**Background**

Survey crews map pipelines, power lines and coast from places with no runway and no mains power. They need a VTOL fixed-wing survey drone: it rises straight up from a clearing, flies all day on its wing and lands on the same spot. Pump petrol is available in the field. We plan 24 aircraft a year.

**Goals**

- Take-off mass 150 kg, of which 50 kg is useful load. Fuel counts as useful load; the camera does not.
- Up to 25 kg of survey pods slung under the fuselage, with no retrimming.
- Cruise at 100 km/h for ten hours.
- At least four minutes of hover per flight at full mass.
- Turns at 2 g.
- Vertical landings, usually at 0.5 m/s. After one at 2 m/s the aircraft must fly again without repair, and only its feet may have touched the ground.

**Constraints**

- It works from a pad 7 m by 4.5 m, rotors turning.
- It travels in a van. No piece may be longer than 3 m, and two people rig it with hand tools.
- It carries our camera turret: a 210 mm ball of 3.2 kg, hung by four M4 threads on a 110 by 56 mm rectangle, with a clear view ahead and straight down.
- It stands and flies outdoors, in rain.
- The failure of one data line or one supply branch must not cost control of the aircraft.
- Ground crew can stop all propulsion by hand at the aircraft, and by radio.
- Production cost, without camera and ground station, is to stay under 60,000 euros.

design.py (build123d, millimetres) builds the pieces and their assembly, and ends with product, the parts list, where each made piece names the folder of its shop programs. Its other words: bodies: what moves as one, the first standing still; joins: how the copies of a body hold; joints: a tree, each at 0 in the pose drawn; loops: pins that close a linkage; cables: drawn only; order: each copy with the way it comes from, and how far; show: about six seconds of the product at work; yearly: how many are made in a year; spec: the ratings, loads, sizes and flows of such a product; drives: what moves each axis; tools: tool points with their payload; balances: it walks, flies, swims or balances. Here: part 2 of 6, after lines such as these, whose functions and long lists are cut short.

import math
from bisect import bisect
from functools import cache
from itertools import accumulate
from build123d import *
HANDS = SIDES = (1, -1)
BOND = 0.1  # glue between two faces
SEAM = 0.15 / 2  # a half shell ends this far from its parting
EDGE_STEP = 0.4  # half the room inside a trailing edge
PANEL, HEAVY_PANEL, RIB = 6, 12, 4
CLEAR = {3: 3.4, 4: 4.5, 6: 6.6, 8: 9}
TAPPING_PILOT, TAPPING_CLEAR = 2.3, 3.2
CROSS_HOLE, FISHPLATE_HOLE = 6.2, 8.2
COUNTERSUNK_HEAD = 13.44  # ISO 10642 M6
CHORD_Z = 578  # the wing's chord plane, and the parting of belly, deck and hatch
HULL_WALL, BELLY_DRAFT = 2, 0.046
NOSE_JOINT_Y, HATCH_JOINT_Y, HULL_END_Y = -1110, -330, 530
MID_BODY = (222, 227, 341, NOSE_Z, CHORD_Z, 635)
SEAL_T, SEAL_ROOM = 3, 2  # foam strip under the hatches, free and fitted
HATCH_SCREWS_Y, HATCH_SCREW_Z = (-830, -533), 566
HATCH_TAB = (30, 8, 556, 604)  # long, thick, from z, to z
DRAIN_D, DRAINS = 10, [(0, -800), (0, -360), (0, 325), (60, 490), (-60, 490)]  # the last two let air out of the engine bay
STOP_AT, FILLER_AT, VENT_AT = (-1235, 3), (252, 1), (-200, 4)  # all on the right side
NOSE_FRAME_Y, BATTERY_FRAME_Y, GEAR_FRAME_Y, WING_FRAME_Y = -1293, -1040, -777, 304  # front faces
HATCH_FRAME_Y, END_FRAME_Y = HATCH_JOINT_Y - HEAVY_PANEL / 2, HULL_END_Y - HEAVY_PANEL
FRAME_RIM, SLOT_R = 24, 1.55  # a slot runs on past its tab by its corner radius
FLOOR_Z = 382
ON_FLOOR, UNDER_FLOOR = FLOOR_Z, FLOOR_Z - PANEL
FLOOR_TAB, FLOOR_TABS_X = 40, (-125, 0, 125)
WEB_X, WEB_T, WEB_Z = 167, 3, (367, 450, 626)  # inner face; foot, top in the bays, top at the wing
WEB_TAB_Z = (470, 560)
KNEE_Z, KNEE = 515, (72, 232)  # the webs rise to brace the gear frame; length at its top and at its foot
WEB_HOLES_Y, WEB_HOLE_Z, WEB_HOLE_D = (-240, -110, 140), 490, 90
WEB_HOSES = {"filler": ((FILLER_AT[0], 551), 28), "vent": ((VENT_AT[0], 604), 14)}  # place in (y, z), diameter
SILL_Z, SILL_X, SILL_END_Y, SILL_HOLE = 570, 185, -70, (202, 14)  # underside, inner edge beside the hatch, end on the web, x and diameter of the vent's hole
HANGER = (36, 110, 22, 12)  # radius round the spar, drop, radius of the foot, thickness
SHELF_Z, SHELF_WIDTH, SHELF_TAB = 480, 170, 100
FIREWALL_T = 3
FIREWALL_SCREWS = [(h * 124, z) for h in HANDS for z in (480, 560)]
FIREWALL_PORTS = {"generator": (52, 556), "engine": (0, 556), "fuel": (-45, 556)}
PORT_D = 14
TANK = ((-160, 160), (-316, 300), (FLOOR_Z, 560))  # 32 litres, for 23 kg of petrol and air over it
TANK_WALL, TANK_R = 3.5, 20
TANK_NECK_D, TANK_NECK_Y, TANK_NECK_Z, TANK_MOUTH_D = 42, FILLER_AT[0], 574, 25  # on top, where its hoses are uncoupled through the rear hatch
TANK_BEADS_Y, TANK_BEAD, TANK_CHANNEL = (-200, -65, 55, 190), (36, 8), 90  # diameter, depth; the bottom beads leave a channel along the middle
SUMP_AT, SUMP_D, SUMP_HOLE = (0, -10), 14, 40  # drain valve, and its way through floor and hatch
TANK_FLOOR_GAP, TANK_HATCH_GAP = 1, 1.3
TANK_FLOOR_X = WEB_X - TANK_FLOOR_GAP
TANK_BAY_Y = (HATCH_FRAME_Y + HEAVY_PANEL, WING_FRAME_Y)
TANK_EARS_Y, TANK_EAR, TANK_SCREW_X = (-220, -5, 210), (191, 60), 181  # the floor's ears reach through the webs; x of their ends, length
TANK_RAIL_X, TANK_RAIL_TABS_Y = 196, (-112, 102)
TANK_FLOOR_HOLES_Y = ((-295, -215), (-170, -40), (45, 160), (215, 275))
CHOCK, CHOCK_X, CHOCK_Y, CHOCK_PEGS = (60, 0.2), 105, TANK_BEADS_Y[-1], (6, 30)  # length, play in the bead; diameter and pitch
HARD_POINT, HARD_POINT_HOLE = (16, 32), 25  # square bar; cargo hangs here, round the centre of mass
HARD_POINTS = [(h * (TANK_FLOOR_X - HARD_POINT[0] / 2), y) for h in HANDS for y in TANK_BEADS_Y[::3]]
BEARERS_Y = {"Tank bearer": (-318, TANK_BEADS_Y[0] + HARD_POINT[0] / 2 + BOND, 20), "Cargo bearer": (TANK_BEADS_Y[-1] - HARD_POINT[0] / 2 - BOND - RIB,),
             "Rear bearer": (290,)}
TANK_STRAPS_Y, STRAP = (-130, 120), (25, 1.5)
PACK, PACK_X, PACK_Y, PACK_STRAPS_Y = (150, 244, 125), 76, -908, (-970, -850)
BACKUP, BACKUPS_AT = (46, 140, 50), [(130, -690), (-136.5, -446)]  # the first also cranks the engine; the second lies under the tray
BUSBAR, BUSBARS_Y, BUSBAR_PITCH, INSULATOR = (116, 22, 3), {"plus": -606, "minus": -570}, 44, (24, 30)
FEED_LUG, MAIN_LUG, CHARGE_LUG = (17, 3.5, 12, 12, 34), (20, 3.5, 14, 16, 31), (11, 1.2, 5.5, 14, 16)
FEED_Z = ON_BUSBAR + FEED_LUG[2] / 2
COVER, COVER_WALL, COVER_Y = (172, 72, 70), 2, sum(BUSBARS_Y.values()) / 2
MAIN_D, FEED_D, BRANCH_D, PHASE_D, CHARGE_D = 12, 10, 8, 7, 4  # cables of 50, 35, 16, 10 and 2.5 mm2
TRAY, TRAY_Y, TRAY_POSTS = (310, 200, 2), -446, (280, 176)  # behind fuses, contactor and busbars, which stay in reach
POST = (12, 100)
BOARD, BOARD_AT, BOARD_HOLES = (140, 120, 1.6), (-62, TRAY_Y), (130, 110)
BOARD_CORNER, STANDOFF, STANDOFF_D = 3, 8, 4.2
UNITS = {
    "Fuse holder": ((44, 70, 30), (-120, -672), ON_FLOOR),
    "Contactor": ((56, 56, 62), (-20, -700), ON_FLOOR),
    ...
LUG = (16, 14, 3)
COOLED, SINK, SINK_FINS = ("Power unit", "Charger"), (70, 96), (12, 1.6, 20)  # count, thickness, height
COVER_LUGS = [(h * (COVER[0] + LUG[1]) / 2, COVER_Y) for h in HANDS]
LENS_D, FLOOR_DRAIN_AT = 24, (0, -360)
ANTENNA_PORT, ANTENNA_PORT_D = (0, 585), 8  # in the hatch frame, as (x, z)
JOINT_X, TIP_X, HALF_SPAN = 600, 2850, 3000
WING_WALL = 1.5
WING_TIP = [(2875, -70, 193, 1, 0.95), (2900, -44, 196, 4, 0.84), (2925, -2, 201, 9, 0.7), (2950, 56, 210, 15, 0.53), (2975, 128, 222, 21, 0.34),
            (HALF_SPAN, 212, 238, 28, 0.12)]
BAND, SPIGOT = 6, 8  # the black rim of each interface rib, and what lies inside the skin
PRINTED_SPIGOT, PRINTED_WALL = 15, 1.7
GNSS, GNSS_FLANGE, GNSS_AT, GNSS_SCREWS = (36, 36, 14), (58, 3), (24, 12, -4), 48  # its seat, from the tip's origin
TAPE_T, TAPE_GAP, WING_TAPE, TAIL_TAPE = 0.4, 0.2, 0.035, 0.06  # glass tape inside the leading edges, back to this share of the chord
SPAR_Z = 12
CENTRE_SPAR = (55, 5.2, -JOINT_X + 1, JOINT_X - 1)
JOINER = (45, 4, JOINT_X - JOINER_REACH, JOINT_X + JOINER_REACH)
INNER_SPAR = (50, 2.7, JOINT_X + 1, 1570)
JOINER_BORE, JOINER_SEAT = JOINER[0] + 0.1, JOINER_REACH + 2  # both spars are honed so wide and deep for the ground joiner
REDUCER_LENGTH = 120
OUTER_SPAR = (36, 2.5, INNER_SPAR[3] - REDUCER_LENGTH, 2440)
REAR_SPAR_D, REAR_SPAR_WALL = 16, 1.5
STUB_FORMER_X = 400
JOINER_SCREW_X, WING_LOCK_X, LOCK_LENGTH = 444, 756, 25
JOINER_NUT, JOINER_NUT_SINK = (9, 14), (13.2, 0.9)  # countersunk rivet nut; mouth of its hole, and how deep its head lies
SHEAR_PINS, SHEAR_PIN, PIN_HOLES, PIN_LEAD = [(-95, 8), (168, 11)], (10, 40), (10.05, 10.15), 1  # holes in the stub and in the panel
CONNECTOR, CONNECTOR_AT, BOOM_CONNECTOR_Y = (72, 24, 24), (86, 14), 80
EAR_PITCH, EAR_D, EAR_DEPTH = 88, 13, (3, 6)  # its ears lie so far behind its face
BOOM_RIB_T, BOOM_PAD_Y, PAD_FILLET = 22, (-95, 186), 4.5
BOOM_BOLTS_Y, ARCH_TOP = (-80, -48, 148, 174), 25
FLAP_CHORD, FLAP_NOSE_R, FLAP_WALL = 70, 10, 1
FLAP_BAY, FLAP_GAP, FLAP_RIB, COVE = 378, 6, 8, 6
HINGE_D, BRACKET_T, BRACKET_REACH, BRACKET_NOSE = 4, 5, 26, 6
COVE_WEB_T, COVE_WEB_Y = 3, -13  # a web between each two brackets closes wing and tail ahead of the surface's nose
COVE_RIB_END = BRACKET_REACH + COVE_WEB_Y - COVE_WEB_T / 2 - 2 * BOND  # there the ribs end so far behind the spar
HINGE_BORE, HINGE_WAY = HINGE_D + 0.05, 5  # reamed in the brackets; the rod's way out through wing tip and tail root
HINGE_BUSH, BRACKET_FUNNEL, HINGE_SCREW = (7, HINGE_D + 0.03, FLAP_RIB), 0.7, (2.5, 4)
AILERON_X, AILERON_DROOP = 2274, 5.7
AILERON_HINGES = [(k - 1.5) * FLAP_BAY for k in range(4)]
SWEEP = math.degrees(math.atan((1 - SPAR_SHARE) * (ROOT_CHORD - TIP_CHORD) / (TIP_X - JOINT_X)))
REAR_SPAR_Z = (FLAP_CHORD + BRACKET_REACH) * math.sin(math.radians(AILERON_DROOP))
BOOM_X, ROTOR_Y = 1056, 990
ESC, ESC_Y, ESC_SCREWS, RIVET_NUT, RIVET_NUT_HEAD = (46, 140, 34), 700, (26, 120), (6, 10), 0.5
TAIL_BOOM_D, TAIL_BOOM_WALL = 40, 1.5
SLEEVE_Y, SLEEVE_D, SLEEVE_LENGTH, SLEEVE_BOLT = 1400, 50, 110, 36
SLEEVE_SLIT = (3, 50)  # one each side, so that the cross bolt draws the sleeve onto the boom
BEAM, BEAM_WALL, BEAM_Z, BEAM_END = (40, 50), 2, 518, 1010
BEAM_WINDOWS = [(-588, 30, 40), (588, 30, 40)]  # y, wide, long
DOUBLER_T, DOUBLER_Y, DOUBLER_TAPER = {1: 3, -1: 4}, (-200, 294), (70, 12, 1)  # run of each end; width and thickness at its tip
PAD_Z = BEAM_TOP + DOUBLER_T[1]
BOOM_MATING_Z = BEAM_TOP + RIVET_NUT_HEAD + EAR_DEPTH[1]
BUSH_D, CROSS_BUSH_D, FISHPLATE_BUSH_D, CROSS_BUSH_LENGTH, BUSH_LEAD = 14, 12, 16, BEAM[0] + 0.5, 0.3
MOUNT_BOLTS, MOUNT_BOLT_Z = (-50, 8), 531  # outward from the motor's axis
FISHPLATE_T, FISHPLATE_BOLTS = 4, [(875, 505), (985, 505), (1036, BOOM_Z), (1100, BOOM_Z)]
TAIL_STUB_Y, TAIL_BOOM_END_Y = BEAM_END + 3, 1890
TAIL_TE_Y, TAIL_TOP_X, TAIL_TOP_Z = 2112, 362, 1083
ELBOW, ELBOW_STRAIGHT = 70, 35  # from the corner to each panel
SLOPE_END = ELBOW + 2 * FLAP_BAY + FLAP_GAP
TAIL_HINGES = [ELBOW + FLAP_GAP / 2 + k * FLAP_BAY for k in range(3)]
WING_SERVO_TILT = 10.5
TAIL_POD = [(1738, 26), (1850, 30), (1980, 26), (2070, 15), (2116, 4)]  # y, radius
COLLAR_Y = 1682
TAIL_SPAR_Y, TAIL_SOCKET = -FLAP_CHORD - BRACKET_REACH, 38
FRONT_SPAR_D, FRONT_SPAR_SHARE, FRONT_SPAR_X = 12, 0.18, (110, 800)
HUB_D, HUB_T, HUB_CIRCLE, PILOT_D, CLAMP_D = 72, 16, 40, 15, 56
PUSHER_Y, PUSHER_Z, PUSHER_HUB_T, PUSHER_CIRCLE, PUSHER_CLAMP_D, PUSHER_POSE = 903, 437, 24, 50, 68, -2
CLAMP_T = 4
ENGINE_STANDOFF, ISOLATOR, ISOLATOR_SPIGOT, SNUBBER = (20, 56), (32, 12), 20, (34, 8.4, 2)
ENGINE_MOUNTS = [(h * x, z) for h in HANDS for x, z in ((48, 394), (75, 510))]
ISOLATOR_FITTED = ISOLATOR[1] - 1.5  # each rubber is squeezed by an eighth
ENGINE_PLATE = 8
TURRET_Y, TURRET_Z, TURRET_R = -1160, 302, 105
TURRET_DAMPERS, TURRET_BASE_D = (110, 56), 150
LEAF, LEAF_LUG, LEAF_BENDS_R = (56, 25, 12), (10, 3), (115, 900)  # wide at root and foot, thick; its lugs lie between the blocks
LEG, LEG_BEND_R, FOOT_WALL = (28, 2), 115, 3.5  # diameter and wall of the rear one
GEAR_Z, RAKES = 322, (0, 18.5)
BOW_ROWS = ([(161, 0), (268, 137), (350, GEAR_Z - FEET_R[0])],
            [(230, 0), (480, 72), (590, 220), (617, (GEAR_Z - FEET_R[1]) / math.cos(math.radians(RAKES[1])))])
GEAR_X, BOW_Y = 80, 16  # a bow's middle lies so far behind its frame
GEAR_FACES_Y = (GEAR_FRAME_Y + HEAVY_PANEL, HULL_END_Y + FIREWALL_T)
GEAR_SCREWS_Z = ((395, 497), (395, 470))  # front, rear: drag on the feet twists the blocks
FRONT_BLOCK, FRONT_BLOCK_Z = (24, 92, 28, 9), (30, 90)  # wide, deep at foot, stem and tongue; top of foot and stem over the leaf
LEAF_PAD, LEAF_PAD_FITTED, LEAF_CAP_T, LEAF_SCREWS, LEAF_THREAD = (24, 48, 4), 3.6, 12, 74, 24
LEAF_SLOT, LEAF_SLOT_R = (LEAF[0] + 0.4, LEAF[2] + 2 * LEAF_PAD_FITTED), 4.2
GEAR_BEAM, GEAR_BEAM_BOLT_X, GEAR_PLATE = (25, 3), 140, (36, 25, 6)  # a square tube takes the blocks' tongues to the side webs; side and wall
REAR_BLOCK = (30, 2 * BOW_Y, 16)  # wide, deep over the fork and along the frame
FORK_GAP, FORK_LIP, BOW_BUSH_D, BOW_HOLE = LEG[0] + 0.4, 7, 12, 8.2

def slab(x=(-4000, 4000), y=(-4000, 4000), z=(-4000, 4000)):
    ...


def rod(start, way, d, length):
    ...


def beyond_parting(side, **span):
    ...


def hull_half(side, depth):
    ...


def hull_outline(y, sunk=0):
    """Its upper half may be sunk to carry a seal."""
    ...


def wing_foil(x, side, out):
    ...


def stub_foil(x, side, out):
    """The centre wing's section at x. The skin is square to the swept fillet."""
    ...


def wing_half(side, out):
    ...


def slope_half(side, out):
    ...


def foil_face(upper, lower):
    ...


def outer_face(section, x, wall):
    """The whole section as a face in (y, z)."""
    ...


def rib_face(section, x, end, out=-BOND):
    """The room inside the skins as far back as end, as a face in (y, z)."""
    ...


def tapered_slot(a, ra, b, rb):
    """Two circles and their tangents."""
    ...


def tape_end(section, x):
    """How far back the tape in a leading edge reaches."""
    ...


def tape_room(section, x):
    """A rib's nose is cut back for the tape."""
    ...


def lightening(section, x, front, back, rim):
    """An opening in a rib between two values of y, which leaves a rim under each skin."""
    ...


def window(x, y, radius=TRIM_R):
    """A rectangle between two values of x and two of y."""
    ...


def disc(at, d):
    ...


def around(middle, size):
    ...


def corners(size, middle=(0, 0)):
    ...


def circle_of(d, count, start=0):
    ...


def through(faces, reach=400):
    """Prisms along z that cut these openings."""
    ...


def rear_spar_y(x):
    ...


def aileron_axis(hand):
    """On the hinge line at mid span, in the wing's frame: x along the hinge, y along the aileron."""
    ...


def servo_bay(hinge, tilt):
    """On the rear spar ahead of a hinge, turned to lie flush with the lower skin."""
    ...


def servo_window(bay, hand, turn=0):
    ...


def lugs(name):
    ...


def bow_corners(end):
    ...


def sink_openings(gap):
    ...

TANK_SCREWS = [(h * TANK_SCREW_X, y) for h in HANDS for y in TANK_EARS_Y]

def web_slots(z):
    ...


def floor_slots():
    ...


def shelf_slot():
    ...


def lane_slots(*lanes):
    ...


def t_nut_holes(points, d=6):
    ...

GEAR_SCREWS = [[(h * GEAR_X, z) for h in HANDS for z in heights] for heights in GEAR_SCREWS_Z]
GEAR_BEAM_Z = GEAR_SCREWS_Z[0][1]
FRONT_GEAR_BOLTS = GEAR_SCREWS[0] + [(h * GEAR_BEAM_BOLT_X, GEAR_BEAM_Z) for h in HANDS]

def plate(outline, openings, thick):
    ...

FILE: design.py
def make_battery_frame():
    openings = [window((-158, 158), (SHELF_Z + PANEL + FRAME_RIM, 700), 30), window((-300, 300), (SILL_Z - BOND, 700), 0), window((-140, 140), (402, 462), 20)]
    return plate(hull_outline(BATTERY_FRAME_Y), [*openings, *lane_slots("static", "turret"), shelf_slot(), *web_slots(WEB_Z[:2]), *floor_slots()], PANEL)


def make_gear_frame():
    """It stands as high as the gear's beam, and is notched over the blocks' feet."""
    top = GEAR_BEAM_Z + GEAR_BEAM[0] / 2
    openings = [window((-160, 160), (top, 700), 8), window((-300, 300), (SILL_Z - BOND, 700), 0), window((-50, 50), (405, 470), 20), *lane_slots("static", "turret")]
    openings += [window(around(h * GEAR_X, FRONT_BLOCK[0] + 3), (300, GEAR_Z + FRONT_BLOCK_Z[0] + 9)) for h in HANDS]
    return plate(hull_outline(GEAR_FRAME_Y), [*openings, *web_slots((WEB_Z[0], KNEE_Z)), *floor_slots(), *(disc(at, CLEAR[6]) for at in FRONT_GEAR_BOLTS)], HEAVY_PANEL)


def make_hatch_frame():
    """The wall between the electrics and the tank. Its cable slots are puttied shut once the harness lies in them."""
    openings = [*lane_slots("A", "engine"), disc(ANTENNA_PORT, ANTENNA_PORT_D)]
    openings += [window((h * (SILL_X - PANEL / 2), h * 300), around(SILL_Z + PANEL / 2, PANEL + 0.4), PANEL / 2 + 0.15) for h in HANDS]
    return plate(hull_outline(HATCH_JOINT_Y), [*openings, *web_slots((WEB_Z[0], KNEE_Z)), *floor_slots()], HEAVY_PANEL)


def make_hatch_landing():
    """An arch on the hatch frame, which carries the hatch's rear seal."""
    openings = [window((-300, 300), (300, SILL_Z + PANEL + BOND), 0), window((-SILL_X, SILL_X), (500, 606), 25)]
    return plate(hull_outline(HATCH_JOINT_Y, SEAL_ROOM), openings, PANEL)


def make_wing_frame():
    """The wall between tank and engine bay, with a hand hole to the stopper."""
    openings = [window((-140, 140), (500, 608), 40), *lane_slots("engine")]
    return plate(hull_outline(WING_FRAME_Y + PANEL), [*openings, *web_slots(WEB_TAB_Z), *floor_slots()], PANEL)


def make_end_frame():
    openings = [window((-105, 105), (496, 574), 12), window((-56, 56), (UNDER_FLOOR - BOND, 520), 2)]
    return plate(hull_outline(HULL_END_Y), [*openings, *t_nut_holes(GEAR_SCREWS[1] + FIREWALL_SCREWS)], HEAVY_PANEL)


def make_firewall():
    holes = [disc(at, CLEAR[6]) for at in GEAR_SCREWS[1] + FIREWALL_SCREWS] + [disc(at, CLEAR[8]) for at in ENGINE_MOUNTS]
    return plate(hull_outline(HULL_END_Y), holes + [disc(at, PORT_D) for at in FIREWALL_PORTS.values()], FIREWALL_T)


@cache
def make_side_web():
    """Keel beam through the bays; it rises to hang the fuselage on both spars. Drawn in (y, z)."""
    foot, low, high = WEB_Z
    step = HATCH_FRAME_Y + HEAVY_PANEL + BOND
    with BuildPart() as web:
        with BuildSketch():
            add([window((BATTERY_FRAME_Y, step), (foot, low), 0), window((step, WING_FRAME_Y - BOND), (foot, high), 0),
                 window((step, WING_FRAME_Y + PANEL), WEB_TAB_Z, 0), window((HATCH_FRAME_Y, step), (foot, KNEE_Z), 0)])
            (a, b), (c, d) = (around(GEAR_FRAME_Y + HEAVY_PANEL / 2, length) for length in KNEE)
            Polygon((c, low), (d, low), (b, KNEE_Z), (a, KNEE_Z), align=None)
            with Locations((0, CHORD_Z + SPAR_Z)):
                Circle(CENTRE_SPAR[0] / 2 + BOND, mode=Mode.SUBTRACT)
            with Locations((rear_spar_y(JOINT_X), CHORD_Z + REAR_SPAR_Z)):
                Circle(REAR_SPAR_D / 2 + BOND, mode=Mode.SUBTRACT)
            add([window(around(y, TANK_EAR[1] + 2 * TANK_FLOOR_GAP), (300, ON_FLOOR + BOND), 0) for y in TANK_EARS_Y], mode=Mode.SUBTRACT)
            add([window(around(y, 2 * FLOOR_TAB + 2 * BOND), (ON_FLOOR - BOND, ON_FLOOR + HEAVY_PANEL + BOND), 0) for y in TANK_RAIL_TABS_Y], mode=Mode.SUBTRACT)
            add([disc((y, WEB_HOLE_Z), WEB_HOLE_D) for y in WEB_HOLES_Y] + [disc(*hole) for hole in WEB_HOSES.values()], mode=Mode.SUBTRACT)
            add([window(y, (394, 434), 18) for y in ((-1010, -920), (-630, -545), (-520, -445), (-425, -360))], mode=Mode.SUBTRACT)
        extrude(amount=WEB_T)
    return web.part


@cache
def make_sill():
    """Upper longeron of the forebody: bonded along the belly's rim, and lapped on a side web behind the hatch frame."""
    def wall(y):
        return max(point.X for point, _ in hull_half(-1, HULL_WALL + BOND).find_intersection_points(Axis((0, y, SILL_Z - CHORD_Z), (1, 0, 0))))

    front, straight, step, web = NOSE_JOINT_Y + PANEL + BOND, GEAR_FRAME_Y, HATCH_FRAME_Y + HEAVY_PANEL + BOND, WEB_X + WEB_T + BOND
    curved = [(wall(y), y) for y in (front + (straight - front) * k / 16 for k in range(17))]
    x = curved[-1][0]
    with BuildPart() as sill:
        with BuildSketch():
            with BuildLine():
                Spline(*curved)
                Polyline(curved[-1], (x, SILL_END_Y - 50), (SILL_X, SILL_END_Y), (web, SILL_END_Y), (web, step), (SILL_X, step), (SILL_X, BATTERY_FRAME_Y + 60),
                         (curved[0][0] - x + SILL_X, front), curved[0])
            make_face()
            add([window((MID_BODY[1] - HULL_WALL - HATCH_TAB[1] - 1.5, 300), around(y, HATCH_TAB[0] + 6), 3) for y in HATCH_SCREWS_Y], mode=Mode.SUBTRACT)
            add(disc((SILL_HOLE[0], VENT_AT[0]), SILL_HOLE[1]), mode=Mode.SUBTRACT)
        extrude(amount=PANEL / 2, both=True)
    return sill.part


@cache
def make_spar_hanger():
    """Bonded on a side web and round the centre spar, it takes the fuselage's weight and pitching moment to the wing. Drawn in (y, z) about the spar."""
    r, drop, foot, thick = HANGER
    return plate(tapered_slot((0, 0), r, (0, -drop), foot), [disc((0, 0), CENTRE_SPAR[0] + 2 * BOND)], thick)


def floor_outline(front, back, reach, half_width=WEB_X - BOND):
    """A floor between two frames, with tabs that reach so far into each."""
    tabs = [window(around(x, FLOOR_TAB), (front - reach[0], back + reach[1]), 0) for x in FLOOR_TABS_X]
    return [window((-half_width, half_width), (front + BOND, back - BOND), 0), *tabs]


def strap_slots(half_width, places, middle=0):
    return [window(around(middle + h * (half_width + STRAP[1] / 2), 6), around(y, STRAP[0] + 2), 2) for h in HANDS for y in places]


def unit_holes(*names):
    return t_nut_holes([at for name in names for at in lugs(name)], 4)


INSULATORS = [(h * BUSBAR_PITCH, y) for y in BUSBARS_Y.values() for h in HANDS]
POSTS = corners(TRAY_POSTS, (0, TRAY_Y))


def make_battery_floor():
    openings = strap_slots(PACK_X + PACK[0] / 2, PACK_STRAPS_Y) + [window(around(h * PACK_X, 90), around(PACK_Y, 170), 30) for h in HANDS]
    return plate(floor_outline(BATTERY_FRAME_Y + PANEL, GEAR_FRAME_Y, (PANEL, PANEL - BOND)), openings, PANEL)


def make_payload_floor():
    front = GEAR_FACES_Y[0]
    openings = [window(around(h * GEAR_X, FRONT_BLOCK[0] + 2), (front - 10, front + GEAR_BEAM[0] + FRONT_BLOCK[3] + 1), 0) for h in HANDS]
    openings += unit_holes("Fuse holder", "Contactor", "Starter relay", "Rangefinder", *COOLED) + t_nut_holes(COVER_LUGS, 4) + sink_openings(1)
    openings += [disc(at, CLEAR[6]) for at in INSULATORS] + [disc(at, CLEAR[4]) for at in POSTS]
    openings += [disc(UNITS["Rangefinder"][1], LENS_D), disc(FLOOR_DRAIN_AT, DRAIN_D), *(slot for x, y in BACKUPS_AT for slot in strap_slots(BACKUP[0] / 2, [y], x))]
    return plate(floor_outline(front, HATCH_FRAME_Y, (PANEL - BOND, HEAVY_PANEL)), openings, PANEL)


BEARER_TABS_X = FLOOR_TABS_X[::2]


def make_tank_floor():
    """It hangs by its ears under the two rails."""
    outline = [window(around(0, 2 * TANK_FLOOR_X), (TANK_BAY_Y[0] + TANK_FLOOR_GAP, TANK_BAY_Y[1] - TANK_FLOOR_GAP))]
    outline += [window(around(0, 2 * TANK_EAR[0]), around(y, TANK_EAR[1])) for y in TANK_EARS_Y]
    notches = [window((h * (TANK[0][1] - 1), h * 200), around(y, STRAP[0] + 2), 0) for h in HANDS for y in TANK_STRAPS_Y]
    slots = [window(around(x, FLOOR_TAB + 2 * BOND), around(y + RIB / 2, RIB + 3 * BOND), 0) for places in BEARERS_Y.values() for y in places for x in BEARER_TABS_X]
    pegs = [disc((x, CHOCK_Y), CHOCK_PEGS[0] + 2 * BOND) for h in HANDS for x in around(h * CHOCK_X, CHOCK_PEGS[1])]
    openings = [window(around(h * 70, 80), y, 25) for h in HANDS for y in TANK_FLOOR_HOLES_Y] + [disc(at, CLEAR[6]) for at in HARD_POINTS + TANK_SCREWS]
    return plate(outline, [*notches, *slots, *pegs, *openings, disc(SUMP_AT, SUMP_HOLE)], PANEL)


@cache
def make_bearer(name):
    """Tenoned under the tank floor, with a notch that lets water pass. Drawn in (x, z)."""
    with BuildSketch() as outline:
        add(hull_outline(BEARERS_Y[name][0] + RIB))
        add(window(around(0, 2 * TANK_FLOOR_X), (300, UNDER_FLOOR), 0), mode=Mode.INTERSECT)
        add([window(around(x, FLOOR_TAB), (UNDER_FLOOR - 1, ON_FLOOR), 0) for x in BEARER_TABS_X])
    return plate(outline.sketch, [window((-10, 10), (300, 356))], RIB)


def tank_rail_blank():
    outline = [window((WEB_X + WEB_T + BOND, TANK_RAIL_X), (TANK_BAY_Y[0] + BOND, TANK_BAY_Y[1] - BOND), 0)]
    return plate(outline + [window((WEB_X, TANK_RAIL_X), around(y, 2 * FLOOR_TAB), 0) for y in TANK_RAIL_TABS_Y], [], HEAVY_PANEL)


@cache
def make_tank_rail():
    """Tenoned on the outside of a side web; the tank floor's screws go into its T-nuts."""
    with BuildPart() as rail:
        add(tank_rail_blank())
        add(through(t_nut_holes([(TANK_SCREW_X, y) for y in TANK_EARS_Y])), mode=Mode.SUBTRACT)
    return rail.part


@cache
def make_tank_chock():
    """Pegged on the floor, it keys into a bottom bead and holds the tank fore and aft."""
    (d, sunk), (length, play), (peg, pitch) = TANK_BEAD, CHOCK, CHOCK_PEGS
    with BuildPart() as chock:
        with BuildSketch(Plane.YZ):
            with Locations((0, sunk - d / 2)):
                Circle(d / 2 - play)
            add(window((-d, d), (0, d), 0), mode=Mode.INTERSECT)
        extrude(amount=length / 2, both=True)
        with BuildSketch():
            with GridLocations(pitch, 1, 2, 1):
                Circle(peg / 2)
        extrude(amount=1 - PANEL)
    return chock.part


def make_engine_floor():
    front = WING_FRAME_Y + PANEL
    with BuildSketch() as outline:
        Polygon((-150, front + BOND), (150, front + BOND), (100, END_FRAME_Y - BOND), (-100, END_FRAME_Y - BOND), align=None)
        add([window(around(x, FLOOR_TAB), (WING_FRAME_Y, front + 10), 0) for x in FLOOR_TABS_X])
        add(window(around(0, 2 * FLOOR_TAB), (front + 10, HULL_END_Y - BOND), 0))
    return plate(outline.sketch, [*unit_holes("Engine controller", "Fuel pump"), window((40, 95), (345, 470), 25)], PANEL)


def make_turret_shelf():
    outline = [window(around(0, SHELF_WIDTH), (NOSE_FRAME_Y + PANEL + BOND, BATTERY_FRAME_Y - BOND), 0),
               window(around(0, SHELF_TAB), (NOSE_FRAME_Y, BATTERY_FRAME_Y + PANEL), 0)]
    holes = [disc(at, CLEAR[4]) for at in corners(TURRET_DAMPERS, (0, TURRET_Y))]
    return plate(outline, [*holes, disc((0, TURRET_Y), 44), disc((0, TURRET_Y - 85), 50)], PANEL)


def make_avionics_tray():
    holes = [disc(at, CLEAR[4]) for at in POSTS + lugs("Radio")] + [disc(at, STANDOFF_D) for at in corners(BOARD_HOLES, BOARD_AT)]
    return plate(window(around(0, TRAY[0]), around(TRAY_Y, TRAY[1]), 10), [*holes, window(around(BOARD_AT[0], 90), around(BOARD_AT[1], 70), 15)], TRAY[2])


@cache
def make_busbar():
    return plate(window(around(0, BUSBAR[0]), around(0, BUSBAR[1]), 3), [disc((k * BUSBAR_PITCH, 0), CLEAR[6]) for k in (-1, 0, 1)], BUSBAR[2])


def make_busbar_cover():
    """A hood over bars and lugs, with a wall between the poles. It lifts off the wings' feeds, and slides up the leads that come through its roof."""
    wide, long, high = COVER
    inner, lug_z = wide - 2 * COVER_WALL, FEED_Z - FLOOR_Z
    plus, minus = (y - COVER_Y for y in BUSBARS_Y.values())
    with BuildPart() as cover:
        extrude(window(around(0, wide), around(0, long), 6), amount=high)
        fillet(cover.edges().group_by(Axis.Z)[-1], 3)
        extrude(window(around(0, wide + 2 * LUG[1]), around(0, LUG[0])), amount=LUG[2])
        with BuildSketch():
            add([window(around(0, inner), (way * COVER_WALL / 2, way * (long / 2 - COVER_WALL))) for way in (1, -1)])
        extrude(amount=high - COVER_WALL, mode=Mode.SUBTRACT)
        with BuildSketch(Plane.YZ):
            add([tapered_slot((y, -FEED_D), FEED_D / 2 + 0.5, (y, lug_z), FEED_D / 2 + 0.5) for y in (plus, minus)])
        extrude(amount=wide, both=True, mode=Mode.SUBTRACT)
        holes = [disc((MAIN_LUG[3], plus), MAIN_D + 1), disc((MAIN_LUG[3], minus), MAIN_D + 1), disc((-CHARGE_LUG[3], minus), CHARGE_D + 1)]
        add(through(holes + [disc((x, 0), CLEAR[4]) for x, _ in COVER_LUGS]), mode=Mode.SUBTRACT)
    return cover.part


def make_power_board():
    return plate(window(around(0, BOARD[0]), around(0, BOARD[1]), BOARD_CORNER), [disc(at, 3.2) for at in corners(BOARD_HOLES)], BOARD[2])


# ---------------------------------------------------------------- Turned pieces, along z

def turned(profile):
    """A profile of (radius, z) revolved about z."""
    with BuildPart() as piece:
        with BuildSketch(Plane.XZ):
            Polygon(*profile, align=None)
        revolve(axis=Axis.Z)
    return piece.part


def bush_profile(d, bore, length, lead=0.5):
    r, i = d / 2, bore / 2
    return [(i + lead, 0), (r - lead, 0), (r, lead), (r, length - lead), (r - lead, length), (i + lead, length), (i, length - lead), (i, lead)]


def post_profile(d, length, thread, depth):
    """A post with a blind thread in each end."""
    r, i = d / 2, thread / 2
    return [(0, depth), (i, depth), (i, 0), (r - 0.5, 0), (r, 0.5), (r, length - 0.5), (r - 0.5, length), (i, length), (i, length - depth), (0, length - depth)]


POST_THREAD, STANDOFF_THREAD, HARD_POINT_THREAD = (4, 13), (8, 22), (6, 13)
# Bushes carry the clamping force of bolts that cross a thin tube: diameter, bore, length
CRUSH_BUSH = (BUSH_D - BOND, 8.5, BEAM[1] - BEAM_WALL)
CROSS_BUSH = (CROSS_BUSH_D - BOND, CROSS_HOLE, CROSS_BUSH_LENGTH)
FISHPLATE_BUSH = (FISHPLATE_BUSH_D - BOND, FISHPLATE_HOLE, CROSS_BUSH_LENGTH)
ISOLATOR_SLEEVE = (14, 8.2, ENGINE_PLATE + 2 * ISOLATOR_FITTED)  # it sets the rubbers' squeeze
BOW_BUSH = (BOW_BUSH_D - BOND, BOW_HOLE, FORK_GAP - BOND)
REDUCER = (INNER_SPAR[0] - 2 * INNER_SPAR[1] - 2 * BOND, OUTER_SPAR[0] + 2 * BOND, REDUCER_LENGTH)
SLEEVE = (SLEEVE_D, TAIL_BOOM_D + 2 * BOND, SLEEVE_LENGTH)
SLEEVE_TAPER = (2.5, 12)
COLLAR = (2 * TAIL_POD[0][1], TAIL_BOOM_D + 2 * BOND, TAIL_POD[0][0] - COLLAR_Y)
COLLAR_TIP_D = 43


@cache
def make_tray_post():
    return turned(post_profile(*POST, *POST_THREAD))


@cache
def make_engine_standoff():
    return turned(post_profile(*ENGINE_STANDOFF, *STANDOFF_THREAD))


@cache
def make_hard_point():
    """Screwed under the tank floor with a flat on a bearer, so that it can't turn; its lower M6 thread lies flush with the hatch"""
    (side, length), (m, depth) = HARD_POINT, HARD_POINT_THREAD
    with BuildPart() as point:
        with BuildSketch():
            Rectangle(side, side)
        extrude(amount=length)
        add([rod((0, 0, 0), (0, 0, 1), m, depth), rod((0, 0, length), (0, 0, -1), m, depth)], mode=Mode.SUBTRACT)
    return point.part


@cache
def make_bush(size):
    return turned(bush_profile(*size, BUSH_LEAD))


@cache
def make_spar_reducer():
    return turned(bush_profile(*REDUCER))


@cache
def make_tail_sleeve():
    (r, i, length), (drop, run) = (SLEEVE[0] / 2, SLEEVE[1] / 2, SLEEVE[2]), SLEEVE_TAPER
    with BuildPart() as sleeve:
        add(turned([(i + 0.5, 0), (r - drop, 0), (r, run), (r, length - run), (r - drop, length), (i + 0.5, length), (i, length - 0.5), (i, 0.5)]))
        add(rod((0, -r, length / 2 + SLEEVE_BOLT), (0, 1, 0), CROSS_HOLE, 2 * r), mode=Mode.SUBTRACT)
        with BuildSketch(Plane.YZ):
            with Locations((0, length)):
                SlotOverall(2 * SLEEVE_SLIT[1], SLEEVE_SLIT[0], rotation=90)
        extrude(amount=SLEEVE_D, both=True, mode=Mode.SUBTRACT)
    return sleeve.part


@cache
def make_tail_collar():
    d, bore, length = COLLAR
    return turned([(bore / 2, 0), (COLLAR_TIP_D / 2, 0), (d / 2, length), (bore / 2, length)])


@cache
def make_rotor_clamp():
    return plate(disc((0, 0), CLAMP_D), [disc((0, 0), PILOT_D + 0.4), *(disc(at, CLEAR[6]) for at in circle_of(HUB_CIRCLE, 4, 45))], CLAMP_T)


def make_pusher_clamp():
    return plate(disc((0, 0), PUSHER_CLAMP_D), [disc((0, 0), PILOT_D + 0.4), *(disc(at, CLEAR[6]) for at in circle_of(PUSHER_CIRCLE, 6))], CLAMP_T)


# ---------------------------------------------------------------- Tubes, along x from 0 unless painted

def cross_holes(x, d, tube_d, walls=(1, -1), way=(0, 0, 1)):
    """Mouth, way, diameter and depth of a hole in each of the tube's named walls."""
    return [(Vector(x, 0, 0) + Vector(way) * (s * tube_d / 2), Vector(way) * -s, d, tube_d / 2) for s in walls]


def span_of(tube):
    return tube[0], tube[1], tube[3] - tube[2]


REAR_SPAR_X = (JOINT_X + 2, TIP_X + 20)
# Name: diameter, wall, length, holes
TUBES = {
    "Centre spar": (*span_of(CENTRE_SPAR), [hole for h in HANDS for hole in cross_holes(h * JOINER_SCREW_X - CENTRE_SPAR[2], CLEAR[6], CENTRE_SPAR[0], (-1,))]),
    "Centre rear spar": (REAR_SPAR_D, REAR_SPAR_WALL, span_of(CENTRE_SPAR)[2], []),
    "Wing joiner": (*span_of(JOINER), [hole for x in (JOINER_SCREW_X, WING_LOCK_X) for hole in cross_holes(x - JOINER[2], JOINER_NUT[0], JOINER[0], (-1,))]),
    "Inner spar": (*span_of(INNER_SPAR), cross_holes(WING_LOCK_X - INNER_SPAR[2], CLEAR[6], INNER_SPAR[0], (-1,))),
    "Outer spar": (*span_of(OUTER_SPAR), []),
    "Rear spar": (REAR_SPAR_D, REAR_SPAR_WALL, REAR_SPAR_X[1] - REAR_SPAR_X[0], []),
    "Aileron hinge rod": (HINGE_D, 0, 3 * FLAP_BAY + BRACKET_T, []),
    "Tail stub": (TAIL_BOOM_D, TAIL_BOOM_WALL, SLEEVE_Y - TAIL_STUB_Y,
                  [hole for y, _ in FISHPLATE_BOLTS[2:] for hole in cross_holes(y - TAIL_STUB_Y, FISHPLATE_BUSH_D, TAIL_BOOM_D, way=(0, 1, 0))]),
    "Tail boom": (TAIL_BOOM_D, TAIL_BOOM_WALL, TAIL_BOOM_END_Y - SLEEVE_Y, cross_holes(SLEEVE_BOLT, CROSS_HOLE, TAIL_BOOM_D)),
    "Slope spar": (REAR_SPAR_D, REAR_SPAR_WALL, SLOPE_END - ELBOW + 2 * (TAIL_SOCKET - 1), []),
    "Slope front spar": (FRONT_SPAR_D, 1, FRONT_SPAR_X[1] - FRONT_SPAR_X[0], []),
    "Tail top spar": (REAR_SPAR_D, REAR_SPAR_WALL, 2 * (TAIL_TOP_X - ELBOW + TAIL_SOCKET - 1), []),
    "Tail hinge rod": (HINGE_D, 0, 2 * FLAP_BAY + BRACKET_T, []),
}
LEAD_INS = {"Wing joiner": 1.5, "Aileron hinge rod": 1, "Tail hinge rod": 1}  # chamfers at both ends
HONED = {"Centre spar": (0, TUBES["Centre spar"][2] - JOINER_SEAT), "Inner spar": (0,)}  # where a seat for the joiner begins


@cache
def make_tube(name):
    d, wall, length, holes = TUBES[name]
    with BuildPart() as tube:
        with BuildSketch(Plane.YZ):
            Circle(d / 2)
            if wall:
                Circle(d / 2 - wall, mode=Mode.SUBTRACT)
        extrude(amount=length)
        if name in LEAD_INS:
            chamfer(tube.edges().filter_by(GeomType.CIRCLE).group_by(SortBy.RADIUS)[-1], LEAD_INS[name])
        for x in HONED.get(name, ()):
            add(rod((x, 0, 0), (1, 0, 0), JOINER_BORE, JOINER_SEAT), mode=Mode.SUBTRACT)
        for at, way, size, depth in holes:
            add(rod(at, way, size, depth), mode=Mode.SUBTRACT)
            if name == "Wing joiner":
                add(Solid.make_cone(JOINER_NUT_SINK[0] / 2, size / 2, (JOINER_NUT_SINK[0] - size) / 2, Plane(at, z_dir=way)), mode=Mode.SUBTRACT)
    return tube.part

ESC_HOLES = [at for f in (-1, 1) for at in corners(ESC_SCREWS, (0, f * ESC_Y))]
BOOM_EARS_Y = around(BOOM_CONNECTOR_Y, EAR_PITCH)
RIVET_NUT_HOLES = ESC_HOLES + [(0, y) for y in BOOM_EARS_Y]
MOUNT_CROSS_BOLTS = [(f * (ROTOR_Y + y), MOUNT_BOLT_Z) for f in (-1, 1) for y in MOUNT_BOLTS]
BEAM_CROSS_HOLES = [(at, CROSS_BUSH_D) for at in MOUNT_CROSS_BOLTS] + [(at, FISHPLATE_BUSH_D) for at in FISHPLATE_BOLTS[:2]]


def beam_windows():
    plug = (BOOM_CONNECTOR_Y, CONNECTOR[1] + 1, CONNECTOR[0] + 1)
    return [window(around(0, wide), around(y, long), 6) for y, wide, long in (*BEAM_WINDOWS, plug)]


@cache
def make_boom_beam():
    """Box section along y about its own axis. The cables run inside."""
    wide, high = BEAM
    with BuildPart() as beam:
        with BuildSketch(Plane.XZ):
            Rectangle(wide, high)
            Rectangle(wide - 2 * BEAM_WALL, high - 2 * BEAM_WALL, mode=Mode.SUBTRACT)
        extrude(amount=BEAM_END, both=True)
        with BuildSketch():
            add(beam_windows() + [disc((0, y), CLEAR[8]) for y in BOOM_BOLTS_Y] + [disc(at, RIVET_NUT[0]) for at in RIVET_NUT_HOLES])
        extrude(amount=high, mode=Mode.SUBTRACT)
        with BuildSketch():
            add([disc((0, y), BUSH_D) for y in BOOM_BOLTS_Y])
        extrude(amount=-high, mode=Mode.SUBTRACT)
        with BuildSketch(Plane.YZ):
            add([disc((y, z - BEAM_Z), d) for (y, z), d in BEAM_CROSS_HOLES])
        extrude(amount=wide, both=True, mode=Mode.SUBTRACT)
    return beam.part


def doubler_blank(side):
    (front, back), (run, tip, _), half = DOUBLER_Y, DOUBLER_TAPER, BEAM[0] / 2
    with BuildSketch() as outline:
        edge = [(tip / 2, front), (half, front + run), (half, back - run), (tip / 2, back)]
        Polygon(*edge, *((-x, y) for x, y in edge[::-1]), align=None)
        fillet(outline.vertices(), 5)
    plug = [window(around(0, CONNECTOR[1] + 1), around(BOOM_CONNECTOR_Y, EAR_PITCH + EAR_D + 6), 11)] * (side > 0)
    return plate(outline.sketch, plug + [disc((0, y), CLEAR[8]) for y in BOOM_BOLTS_Y], DOUBLER_T[side])


@cache
def make_doubler(side):
    """Bonded by its face on z = 0 to the beam's upper or lower flange, and clamped by the boom bolts; its ends are scarfed to ease the glue."""
    (front, back), (run, _, thin), thick = DOUBLER_Y, DOUBLER_TAPER, DOUBLER_T[side]
    with BuildPart() as doubler:
        add(doubler_blank(side))
        with BuildSketch(Plane.YZ):
            Polygon((front, 0), (back, 0), (back, thin), (back - run, thick), (front + run, thick), (front, thin), align=None)
        extrude(amount=BEAM[0], both=True, mode=Mode.INTERSECT)
    return doubler.part


# ---------------------------------------------------------------- Landing gear and tank

def leaf_path():
    """The middle of the leaf's thickness, from the centre line to the left foot."""
    with BuildLine() as path:
        Polyline((0, 0, 0), *(points := bow_corners(0)[len(BOW_ROWS[0]):]))
        for corner, radius in zip(points, LEAF_BENDS_R):
            fillet(path.vertices().sort_by_distance(corner)[0], radius)
    return path.edges().sort_by(Axis.X)


def leaf_middle():
    """Its flat part, with a lug on each edge inside each block."""
    (long, high), half = LEAF_LUG, (leaf_path()[0] @ 1).X
    end = GEAR_X - FRONT_BLOCK[0] / 2 - 1
    with BuildSketch() as middle:
        Rectangle(2 * half, LEAF[0])
        with GridLocations(2 * end - long, 1, 2, 1):
            Rectangle(long, LEAF[0] + 2 * high)
        fillet([v for v in middle.vertices() if abs(v.X) < GEAR_X and abs(v.Y) < LEAF[0] / 2 + BOND], high / 2)
    return middle.face()


def make_front_bow():
    root, tip, thick = LEAF
    leg = Wire(leaf_path()[1:])
    with BuildPart() as bow:
        for at, wide in ((0, root), (1, tip)):
            with BuildSketch(Plane(leg @ at, x_dir=(0, 1, 0), z_dir=leg % at)):
                Rectangle(wide, thick)
        sweep(path=leg, multisection=True)
        mirror(about=Plane.YZ)
        extrude(leaf_middle(), amount=thick / 2, both=True)
    return bow.part


def make_rear_bow():
    """Its bolts cross it on the neutral axis."""
    points, (d, wall) = bow_corners(1), LEG
    with BuildPart() as bow:
        with BuildLine():
            FilletPolyline(*points, radius=LEG_BEND_R)
        with BuildSketch(Plane(points[0], z_dir=points[1] - points[0])):
            Circle(d / 2)
            Circle(d / 2 - wall, mode=Mode.SUBTRACT)
        sweep()
        add([rod((h * GEAR_X, -d, 0), (0, 1, 0), BOW_BUSH_D, 2 * d) for h in HANDS], mode=Mode.SUBTRACT)
    return bow.part


def front_block_outline():
    """The stem lies on the frame, and leaves it for the tongue behind the beam."""
    (_, foot, stem, tongue), (shoulder, knee), beam = FRONT_BLOCK, FRONT_BLOCK_Z, GEAR_BEAM[0]
    (front, back), (low, top), sole = around(BOW_Y, foot), around(GEAR_BEAM_Z - GEAR_Z, beam), -LEAF_SLOT[1] / 2
    with BuildSketch() as outline:
        Polygon((front, sole), (back, sole), (back, shoulder), (stem, shoulder), (stem, knee), (beam + tongue, low - 4), (beam + tongue, top), (beam, top),
                (beam, low - 4), (0, knee), (0, shoulder), (front, shoulder), align=None)
        fillet([outline.vertices().sort_by_distance((*at, 0))[0] for at in ((stem, shoulder), (0, shoulder), (stem, knee), (beam, low - 4), (front, shoulder), (back, shoulder))], 7)
        add(window(around(BOW_Y, LEAF_SLOT[0]), (2 * sole, -sole), LEAF_SLOT_R), mode=Mode.SUBTRACT)
    return outline.face()


@cache
def make_front_block():
    """Drawn in (y, z) with its back on the frame"""
    with BuildPart() as block:
        extrude(front_block_outline(), amount=FRONT_BLOCK[0] / 2, both=True)
        add([rod((0, z - GEAR_Z, 0), (1, 0, 0), CLEAR[6], FRONT_BLOCK[1]) for z in GEAR_SCREWS_Z[0]], mode=Mode.SUBTRACT)
        add([rod((y, -LEAF_SLOT[1] / 2, 0), (0, 1, 0), 8, LEAF_THREAD) for y in around(BOW_Y, LEAF_SCREWS)], mode=Mode.SUBTRACT)
    return block.part


def leaf_cap_blank():
    return plate(window(around(0, FRONT_BLOCK[0]), around(0, FRONT_BLOCK[1])), [], LEAF_CAP_T)


@cache
def make_leaf_cap():
    """It is screwed home on the block, which sets the pads' squeeze"""
    with BuildPart() as cap:
        add(leaf_cap_blank())
        add(through([disc((0, y), CLEAR[8]) for y in around(0, LEAF_SCREWS)]), mode=Mode.SUBTRACT)
    return cap.part


@cache
def make_leaf_pad():
    """80 Shore A, at its free thickness"""
    return plate(window(around(0, LEAF_PAD[0]), around(0, LEAF_PAD[1]), 2), [], LEAF_PAD[2])


GEAR_BEAM_HOLES_X = [x for x, z in FRONT_GEAR_BOLTS if z == GEAR_BEAM_Z]


def make_gear_beam():
    """Along x, from web to web"""
    side, wall = GEAR_BEAM
    with BuildPart() as beam:
        with BuildSketch(Plane.YZ):
            Rectangle(side, side)
            Rectangle(side - 2 * wall, side - 2 * wall, mode=Mode.SUBTRACT)
        extrude(amount=WEB_X - BOND, both=True)
        add([rod((x, -side, 0), (0, 1, 0), CLEAR[6], 2 * side) for x in GEAR_BEAM_HOLES_X], mode=Mode.SUBTRACT)
    return beam.part


def gear_plate_blank():
    return plate(window(around(0, GEAR_PLATE[0]), around(0, GEAR_PLATE[1])), [], GEAR_PLATE[2])


@cache
def make_gear_plate():
    """It spreads a bolt's pull on the plywood, and sinks its head away from the lift packs"""
    with BuildPart() as piece:
        add(gear_plate_blank())
        with Locations((0, 0, GEAR_PLATE[2])):
            CounterSinkHole(CLEAR[6] / 2, COUNTERSUNK_HEAD / 2, counter_sink_angle=90)
    return piece.part


REAR_BLOCK_Z = (-13, 8, 18, 46, GEAR_SCREWS_Z[1][1] + 11 - GEAR_Z)  # over the bow's axis: end of the fork, its shoulders, their top, the step, the top


def rear_block_outline():
    """The bow lies against the crown of the fork."""
    (_, deep, thin), (lip, shoulder, neck, step, top) = REAR_BLOCK, REAR_BLOCK_Z
    front, back = around(deep / 2, FORK_GAP + 2 * FORK_LIP)
    with BuildSketch() as outline:
        Polygon((front, lip), (back, lip), (back, shoulder), (deep, neck), (deep, step), (thin, step), (thin, top), (0, top), (0, neck), (front, shoulder), align=None)
        fillet([outline.vertices().sort_by_distance((*at, 0))[0] for at in ((thin, step), (0, neck), (deep, neck))], 7)
        add(window(around(deep / 2, FORK_GAP), (2 * lip, LEG[0] / 2), 7), mode=Mode.SUBTRACT)
    return outline.face()


@cache
def make_rear_block():
    """Drawn in (y, z) with its back on the firewall"""
    wide, deep, _ = REAR_BLOCK
    with BuildPart() as block:
        extrude(rear_block_outline(), amount=wide / 2, both=True)
        add([rod((0, z - GEAR_Z, 0), (1, 0, 0), CLEAR[6], deep) for z in GEAR_SCREWS_Z[1]], mode=Mode.SUBTRACT)
        add(rod((-deep, 0, 0), (1, 0, 0), BOW_HOLE, 3 * deep), mode=Mode.SUBTRACT)
    return block.part


def tank_body(depth):
    x, y, z = ((a + depth, b - depth) for a, b in TANK)
    with BuildPart() as body:
        add(slab(x, y, z))
        fillet(body.edges(), TANK_R - depth)
        add(rod((0, TANK_NECK_Y, TANK_NECK_Z - depth), (0, 0, -1), TANK_NECK_D - 2 * depth, 40))
        neck = body.edges().filter_by(GeomType.CIRCLE).filter_by(lambda edge: edge.is_closed).sort_by(Axis.Z)
        fillet(neck[0], 6 + depth)
        fillet(body.edges().filter_by(GeomType.CIRCLE).sort_by(Axis.Z)[-1], 6 - depth)
        d, sunk = TANK_BEAD
        r, end = d / 2 + depth, (TANK_CHANNEL + d) / 2
        for at in TANK_BEADS_Y:
            add(rod((-200, at, TANK[2][1] + d / 2 - sunk), (1, 0, 0), 2 * r, 400), mode=Mode.SUBTRACT)
            for h in HANDS:
                axis = Plane((h * end, at, TANK[2][0] - d / 2 + sunk), x_dir=(0, 0, -1), z_dir=(h, 0, 0))
                add(Solid.make_cylinder(r, 200, axis) + Solid.make_sphere(r, axis, -90, 0), mode=Mode.SUBTRACT)
    return body.part


def tank_holes():
    """Mouth, way, diameter and depth: the stopper's and the drain valve's."""
    return [((0, TANK_NECK_Y, TANK_NECK_Z), (0, 0, -1), TANK_MOUTH_D, 14), ((*SUMP_AT, FLOOR_Z), (0, 0, 1), SUMP_D, 10)]


def make_fuel_tank():
    with BuildPart() as tank:
        add(tank_body(0))
        add(tank_body(TANK_WALL), mode=Mode.SUBTRACT)
        add([rod(*hole) for hole in tank_holes()], mode=Mode.SUBTRACT)
    return tank.part


# ---------------------------------------------------------------- Wing

def wing_openings(side):
    """The aileron's notch; below also servo hatch, boom pad and lock screw."""
    hinge = aileron_axis(1).position
    notch = Pos(hinge.X, hinge.Y) * Rot(0, 0, -SWEEP) * window((AILERON_HINGES[0] - 1, 700), (-COVE, 150))
    if side > 0:
        return [notch]
    pad = window(around(BOOM_X, BOOM_RIB_T + 3), (BOOM_PAD_Y[0] - PAD_FILLET - 3, BOOM_PAD_Y[1] + PAD_FILLET + 3))
    return [notch, servo_window(servo_bay(aileron_axis(1), WING_SERVO_TILT), -1, -SWEEP), pad, disc((WING_LOCK_X, 0), 14)]


@cache
def make_wing_skin(hand, side):
    with BuildPart() as skin:
        if hand < 0:
            mirror(make_wing_skin(1, side), about=Plane.YZ)
        else:
            add(wing_half(side, WING_WALL) & beyond_parting(side, x=(JOINT_X + BAND + BOND, TIP_X - BOND)))
            add(wing_half(side, 0), mode=Mode.SUBTRACT)
            add(through(wing_openings(side)), mode=Mode.SUBTRACT)
    return skin.part


WING_TAPE_X = (JOINT_X + BAND + SPIGOT + 1, TIP_X - PRINTED_SPIGOT - 1)
SLOPE_TAPE_X = (ELBOW + PRINTED_SPIGOT + 1, SLOPE_END - PRINTED_SPIGOT - 1)
TOP_TAPE_X = around(0, 2 * (TAIL_TOP_X - SLOPE_TAPE_X[0]))


@cache
def make_seam_tape(section, stations, hand=1):
    """It laps both skins inside a leading edge"""
    with BuildPart() as tape:
        for x in stations:
            with BuildSketch(Plane.YZ.offset(hand * x)):
                add(rib_face(section, x, tape_end(section, x), -TAPE_GAP))
                add(rib_face(section, x, tape_end(section, x) + 1, -TAPE_GAP - TAPE_T), mode=Mode.SUBTRACT)
        loft(ruled=True)
    return tape.part


def rear_spar_hole(x, thick):
    """A slot that lets the swept rear spar through a rib of that thickness."""
    run = thick / 2 * math.tan(math.radians(SWEEP)) + 0.05
    y, r = rear_spar_y(x), REAR_SPAR_D / 2 + BOND
    return tapered_slot((y - run, REAR_SPAR_Z), r, (y + run, REAR_SPAR_Z), r)


def rib_end(x):
    return rear_spar_y(x) + REAR_SPAR_D / 2 + 5


@cache
def make_wing_rib(x):
    """Drawn in (y, z)"""
    d = INNER_SPAR[0] if x < INNER_SPAR[3] else OUTER_SPAR[0] if x < OUTER_SPAR[3] else 0
    edge, clear = x + RIB / 2, max(d, 10) / 2 + 8
    openings = [lightening(wing_foil, edge, tape_end(wing_foil, x) + 10, -clear, 9), lightening(wing_foil, edge, clear, rear_spar_y(x) - 20, 7),
                rear_spar_hole(x, RIB), tape_room(wing_foil, x)]
    if x > AILERON_X + AILERON_HINGES[0]:
        openings.append(Pos(rear_spar_y(edge), REAR_SPAR_Z) * Rot(0, 0, -AILERON_DROOP) * window((COVE_RIB_END, 50), (-50, 50), 0))
    return plate(rib_face(wing_foil, edge, rib_end(x)), openings + [disc((0, SPAR_Z), d + 2 * BOND)] * bool(d), RIB)


@cache
def make_stub_former():
    """Drawn in (y, z)"""
    edge, y = STUB_FORMER_X + RIB / 2, rear_spar_y(JOINT_X)
    openings = [lightening(stub_foil, edge, -138, -38, 9), lightening(stub_foil, edge, 38, y - 22, 8), disc((0, SPAR_Z), CENTRE_SPAR[0] + 2 * BOND),
                disc((y, REAR_SPAR_Z), REAR_SPAR_D + 2 * BOND)]
    return plate(rib_face(stub_foil, edge, y + 20), openings, RIB)


def interface_faces(panel):
    """Rim, spigot and openings of the rib that closes the outer panel, or else the stub."""
    depth = BAND + SPIGOT
    spigot = rib_face(wing_foil, JOINT_X + depth, rib_end(JOINT_X) + 6) if panel else rib_face(stub_foil, JOINT_X - BAND, rib_end(JOINT_X) + 6)
    rear = rear_spar_hole(JOINT_X + depth / 2, depth) if panel else disc((rear_spar_y(JOINT_X), REAR_SPAR_Z), REAR_SPAR_D + 2 * BOND)
    spar = disc((0, SPAR_Z), (INNER_SPAR if panel else CENTRE_SPAR)[0] + 2 * BOND)
    socket = window(around(CONNECTOR_AT[0], CONNECTOR[0] + 1), around(CONNECTOR_AT[1], CONNECTOR[1] + 1), 6)
    return outer_face(wing_foil, JOINT_X, WING_WALL), spigot, [spar, rear, socket, disc((-58, 10), 30)]


RIB_EARS = [(y, CONNECTOR_AT[1]) for y in around(CONNECTOR_AT[0], EAR_PITCH)]


def ear_pocket():
    return tapered_slot(RIB_EARS[0], EAR_D / 2 + 0.5, RIB_EARS[1], EAR_D / 2 + 0.5)


def make_interface_rib(panel, way):
    """Drawn in (y, z), with the joint face on z = 0 and the spigot that way. Shear pins are bonded in the stub's rib and slide in the panel's;
    the connector is screwed in from the joint face."""
    rim, spigot, openings = interface_faces(panel)
    r = PIN_HOLES[panel] / 2
    with BuildPart() as rib:
        extrude(rim, amount=BAND, dir=(0, 0, 1))
        extrude(spigot.translate((0, 0, BAND)), amount=SPIGOT, dir=(0, 0, 1))
        add(through(openings + [disc(at, 2 * r) for at in SHEAR_PINS] + [disc(at, 4) for at in RIB_EARS]), mode=Mode.SUBTRACT)
        extrude(ear_pocket(), amount=EAR_DEPTH[1], dir=(0, 0, 1), mode=Mode.SUBTRACT)
        add([Solid.make_cone(r + PIN_LEAD, r, PIN_LEAD, Plane((*at, 0))) for at in SHEAR_PINS], mode=Mode.SUBTRACT)
        if way < 0:
            mirror(about=Plane.XY, mode=Mode.REPLACE)
    return rib.part


BOOM_THREAD, EAR_THREAD, EAR_SEAT = 28, 13, BOOM_MATING_Z + EAR_DEPTH[1] - CHORD_Z


def boom_rib_face():
    foot = PAD_Z - CHORD_Z
    with BuildSketch() as sketch:
        add([rib_face(wing_foil, BOOM_X + BOOM_RIB_T / 2, rib_end(BOOM_X) + 2), window(BOOM_PAD_Y, (foot, 0), 0)])
        for y in BOOM_PAD_Y:
            fillet(sketch.vertices().filter_by_position(Axis.X, y - 0.01, y + 0.01).sort_by(Axis.Y)[-1], PAD_FILLET)
        add([disc((0, SPAR_Z), INNER_SPAR[0] + 2 * BOND), rear_spar_hole(BOOM_X, BOOM_RIB_T), disc((-62, 14), 22)], mode=Mode.SUBTRACT)
        add(tape_room(wing_foil, BOOM_X - BOOM_RIB_T / 2), mode=Mode.SUBTRACT)
        add(window(around(BOOM_CONNECTOR_Y, CONNECTOR[0] + 1), (foot - 20, ARCH_TOP), 6.5), mode=Mode.SUBTRACT)
        add(window(around(BOOM_CONNECTOR_Y, EAR_PITCH + EAR_D + 2 * PAD_FILLET), (foot - 20, EAR_SEAT), PAD_FILLET), mode=Mode.SUBTRACT)
    return sketch.face()


@cache
def make_boom_rib():
    """Hard point in the wing. Its pad comes through the skin and sits on the boom's doubler; its arch holds the boom's socket. Drawn in (y, z)"""
    with BuildPart() as rib:
        extrude(boom_rib_face(), amount=BOOM_RIB_T / 2, both=True)
        add([rod((y, PAD_Z - CHORD_Z, 0), (0, 1, 0), 8, BOOM_THREAD) for y in BOOM_BOLTS_Y], mode=Mode.SUBTRACT)
        add([rod((y, EAR_SEAT, 0), (0, 1, 0), 4, EAR_THREAD) for y in BOOM_EARS_Y], mode=Mode.SUBTRACT)
    return rib.part


@cache
def make_wing_tip(hand):
    """Its origin is on the main spar's line, at the end of the skins."""
    with BuildPart() as tip:
        if hand < 0:
            mirror(make_wing_tip(1), about=Plane.YZ)
        else:
            sides = [wing_foil(TIP_X, side, WING_WALL) for side in SIDES]
            a, b = sides[0][0][0], sides[0][-1][0]
            skins, rooms = [Plane.YZ * foil_face(*sides)], []
            for x, front, back, rise, share in WING_TIP:
                moved = [[(front + (y - a) * (back - front) / (b - a), z * share + 0.6 * (1 - share) * (y - a) / (b - a)) for y, z in points] for points in sides]
                skins.append(Pos(x - TIP_X, 0, rise) * (Plane.YZ * foil_face(*moved)))
            add(Solid.make_loft([face.outer_wire() for face in skins]))
            extrude(Plane.YZ * rib_face(wing_foil, TIP_X, rear_spar_y(TIP_X) - 16), amount=PRINTED_SPIGOT, dir=(-1, 0, 0))
            for x, front, back, z, r in ((-PRINTED_SPIGOT, -62, 72, 8, 10), (20, -54, 80, 8, 9.5), (50, -26, 96, 10, 8), (80, 26, 118, 15, 6)):
                rooms.append(Pos(x, 0, 0) * (Plane.YZ * tapered_slot((front + r, z), r, (back - r, z + 1), r)))
            add(Solid.make_loft([face.outer_wire() for face in rooms], True), mode=Mode.SUBTRACT)
            socket = REAR_SPAR_X[1] - TIP_X
            extrude(Plane.YZ * rear_spar_hole(TIP_X + socket / 2, socket), amount=socket, dir=(1, 0, 0), mode=Mode.SUBTRACT)
            hinge_line = Plane(Pos(-TIP_X, 0, 0) * aileron_axis(1) * Pos(AILERON_HINGES[-1], 0, 0))
            add(rod(hinge_line.origin, hinge_line.x_dir, HINGE_WAY, HALF_SPAN - TIP_X), mode=Mode.SUBTRACT)
            (x, y, seat), (wide, long, high) = GNSS_AT, GNSS
            add([rod((x, at, seat), (0, 0, 1), 9, 26) for at in around(y, GNSS_SCREWS)])
            with BuildSketch(Plane.XY.offset(seat)):
                add(window(around(x, wide + 1), around(y, GNSS_FLANGE[0] + 1)))
            extrude(amount=-high, mode=Mode.SUBTRACT)
            with BuildSketch(Plane.XY.offset(seat)):
                add([window(around(x, wide + 1), around(y, long + 1)), *(disc((x, at), TAPPING_PILOT) for at in around(y, GNSS_SCREWS))])
            extrude(amount=high + 0.5, mode=Mode.SUBTRACT)
    return tip.part


# ---------------------------------------------------------------- Control surfaces, hinged about x

def flap_section(depth):
    edge = FLAP_WALL + EDGE_STEP
    return tapered_slot((0, 0), FLAP_NOSE_R - depth, (FLAP_CHORD - edge, 0), edge - depth)


def flap_length(bays):
    return bays * FLAP_BAY - FLAP_GAP


def aileron_slots():
    return [window(around(x, FLAP_GAP), (-2 * FLAP_NOSE_R, 9), 2) for x in AILERON_HINGES[1:3]]


@cache
def make_flap_skin(bays):
    """One half; the other is the same piece turned over."""
    with BuildPart() as skin:
        with BuildSketch(Plane.YZ):
            add(flap_section(0))
            add([flap_section(FLAP_WALL), window((-20, 100), (-20, SEAM), 0)], mode=Mode.SUBTRACT)
        extrude(amount=flap_length(bays) / 2, both=True)
        if bays > 1:
            add(through(aileron_slots()), mode=Mode.SUBTRACT)
    return skin.part


@cache
def make_flap_rib():
    """The bushes of a surface are bonded in its ribs on one mandrel."""
    with BuildPart() as rib:
        with BuildSketch(Plane.YZ):
            add(flap_section(FLAP_WALL + BOND))
            add([window((54, 100), (-20, 20), 0), tapered_slot((13, 0), 4.6, (34, 0), 2.2), disc((0, 0), HINGE_BUSH[0] + 2 * BOND)], mode=Mode.SUBTRACT)
        extrude(amount=FLAP_RIB / 2, both=True)
        chamfer(rib.edges().filter_by(GeomType.CIRCLE).filter_by(lambda edge: edge.is_closed), 0.5)
    return rib.part


def between_skins(half, hinge, x, y):
    """Heights of the lower and the upper skin's inner face, in a hinge's frame."""
    line = Axis((hinge * Pos(x, y, 0)).position, Plane(hinge).z_dir)
    return [side * max(side * (point - line.position).dot(line.direction) for point, _ in half(side, -BOND).find_intersection_points(line)) for side in SIDES[::-1]]


@cache
def make_cove_web(tail, bay):
    """Bonded to both skins between two hinge brackets, it closes the shell. Drawn in (x, z) of the hinge."""
    half, hinge, hinges = (slope_half, Pos(0, -FLAP_CHORD, 0), TAIL_HINGES) if tail else (wing_half, aileron_axis(1), AILERON_HINGES)
    ends = around((hinges[bay] + hinges[bay + 1]) / 2, FLAP_BAY - BRACKET_T - 2 * BOND)
    inner, outer = ([(x, z) for z in between_skins(half, hinge, x, COVE_WEB_Y + COVE_WEB_T / 2)] for x in ends)
    with BuildSketch() as outline:
        Polygon(*outer, *inner[::-1], align=None)
    return plate(outline.sketch, [], COVE_WEB_T)
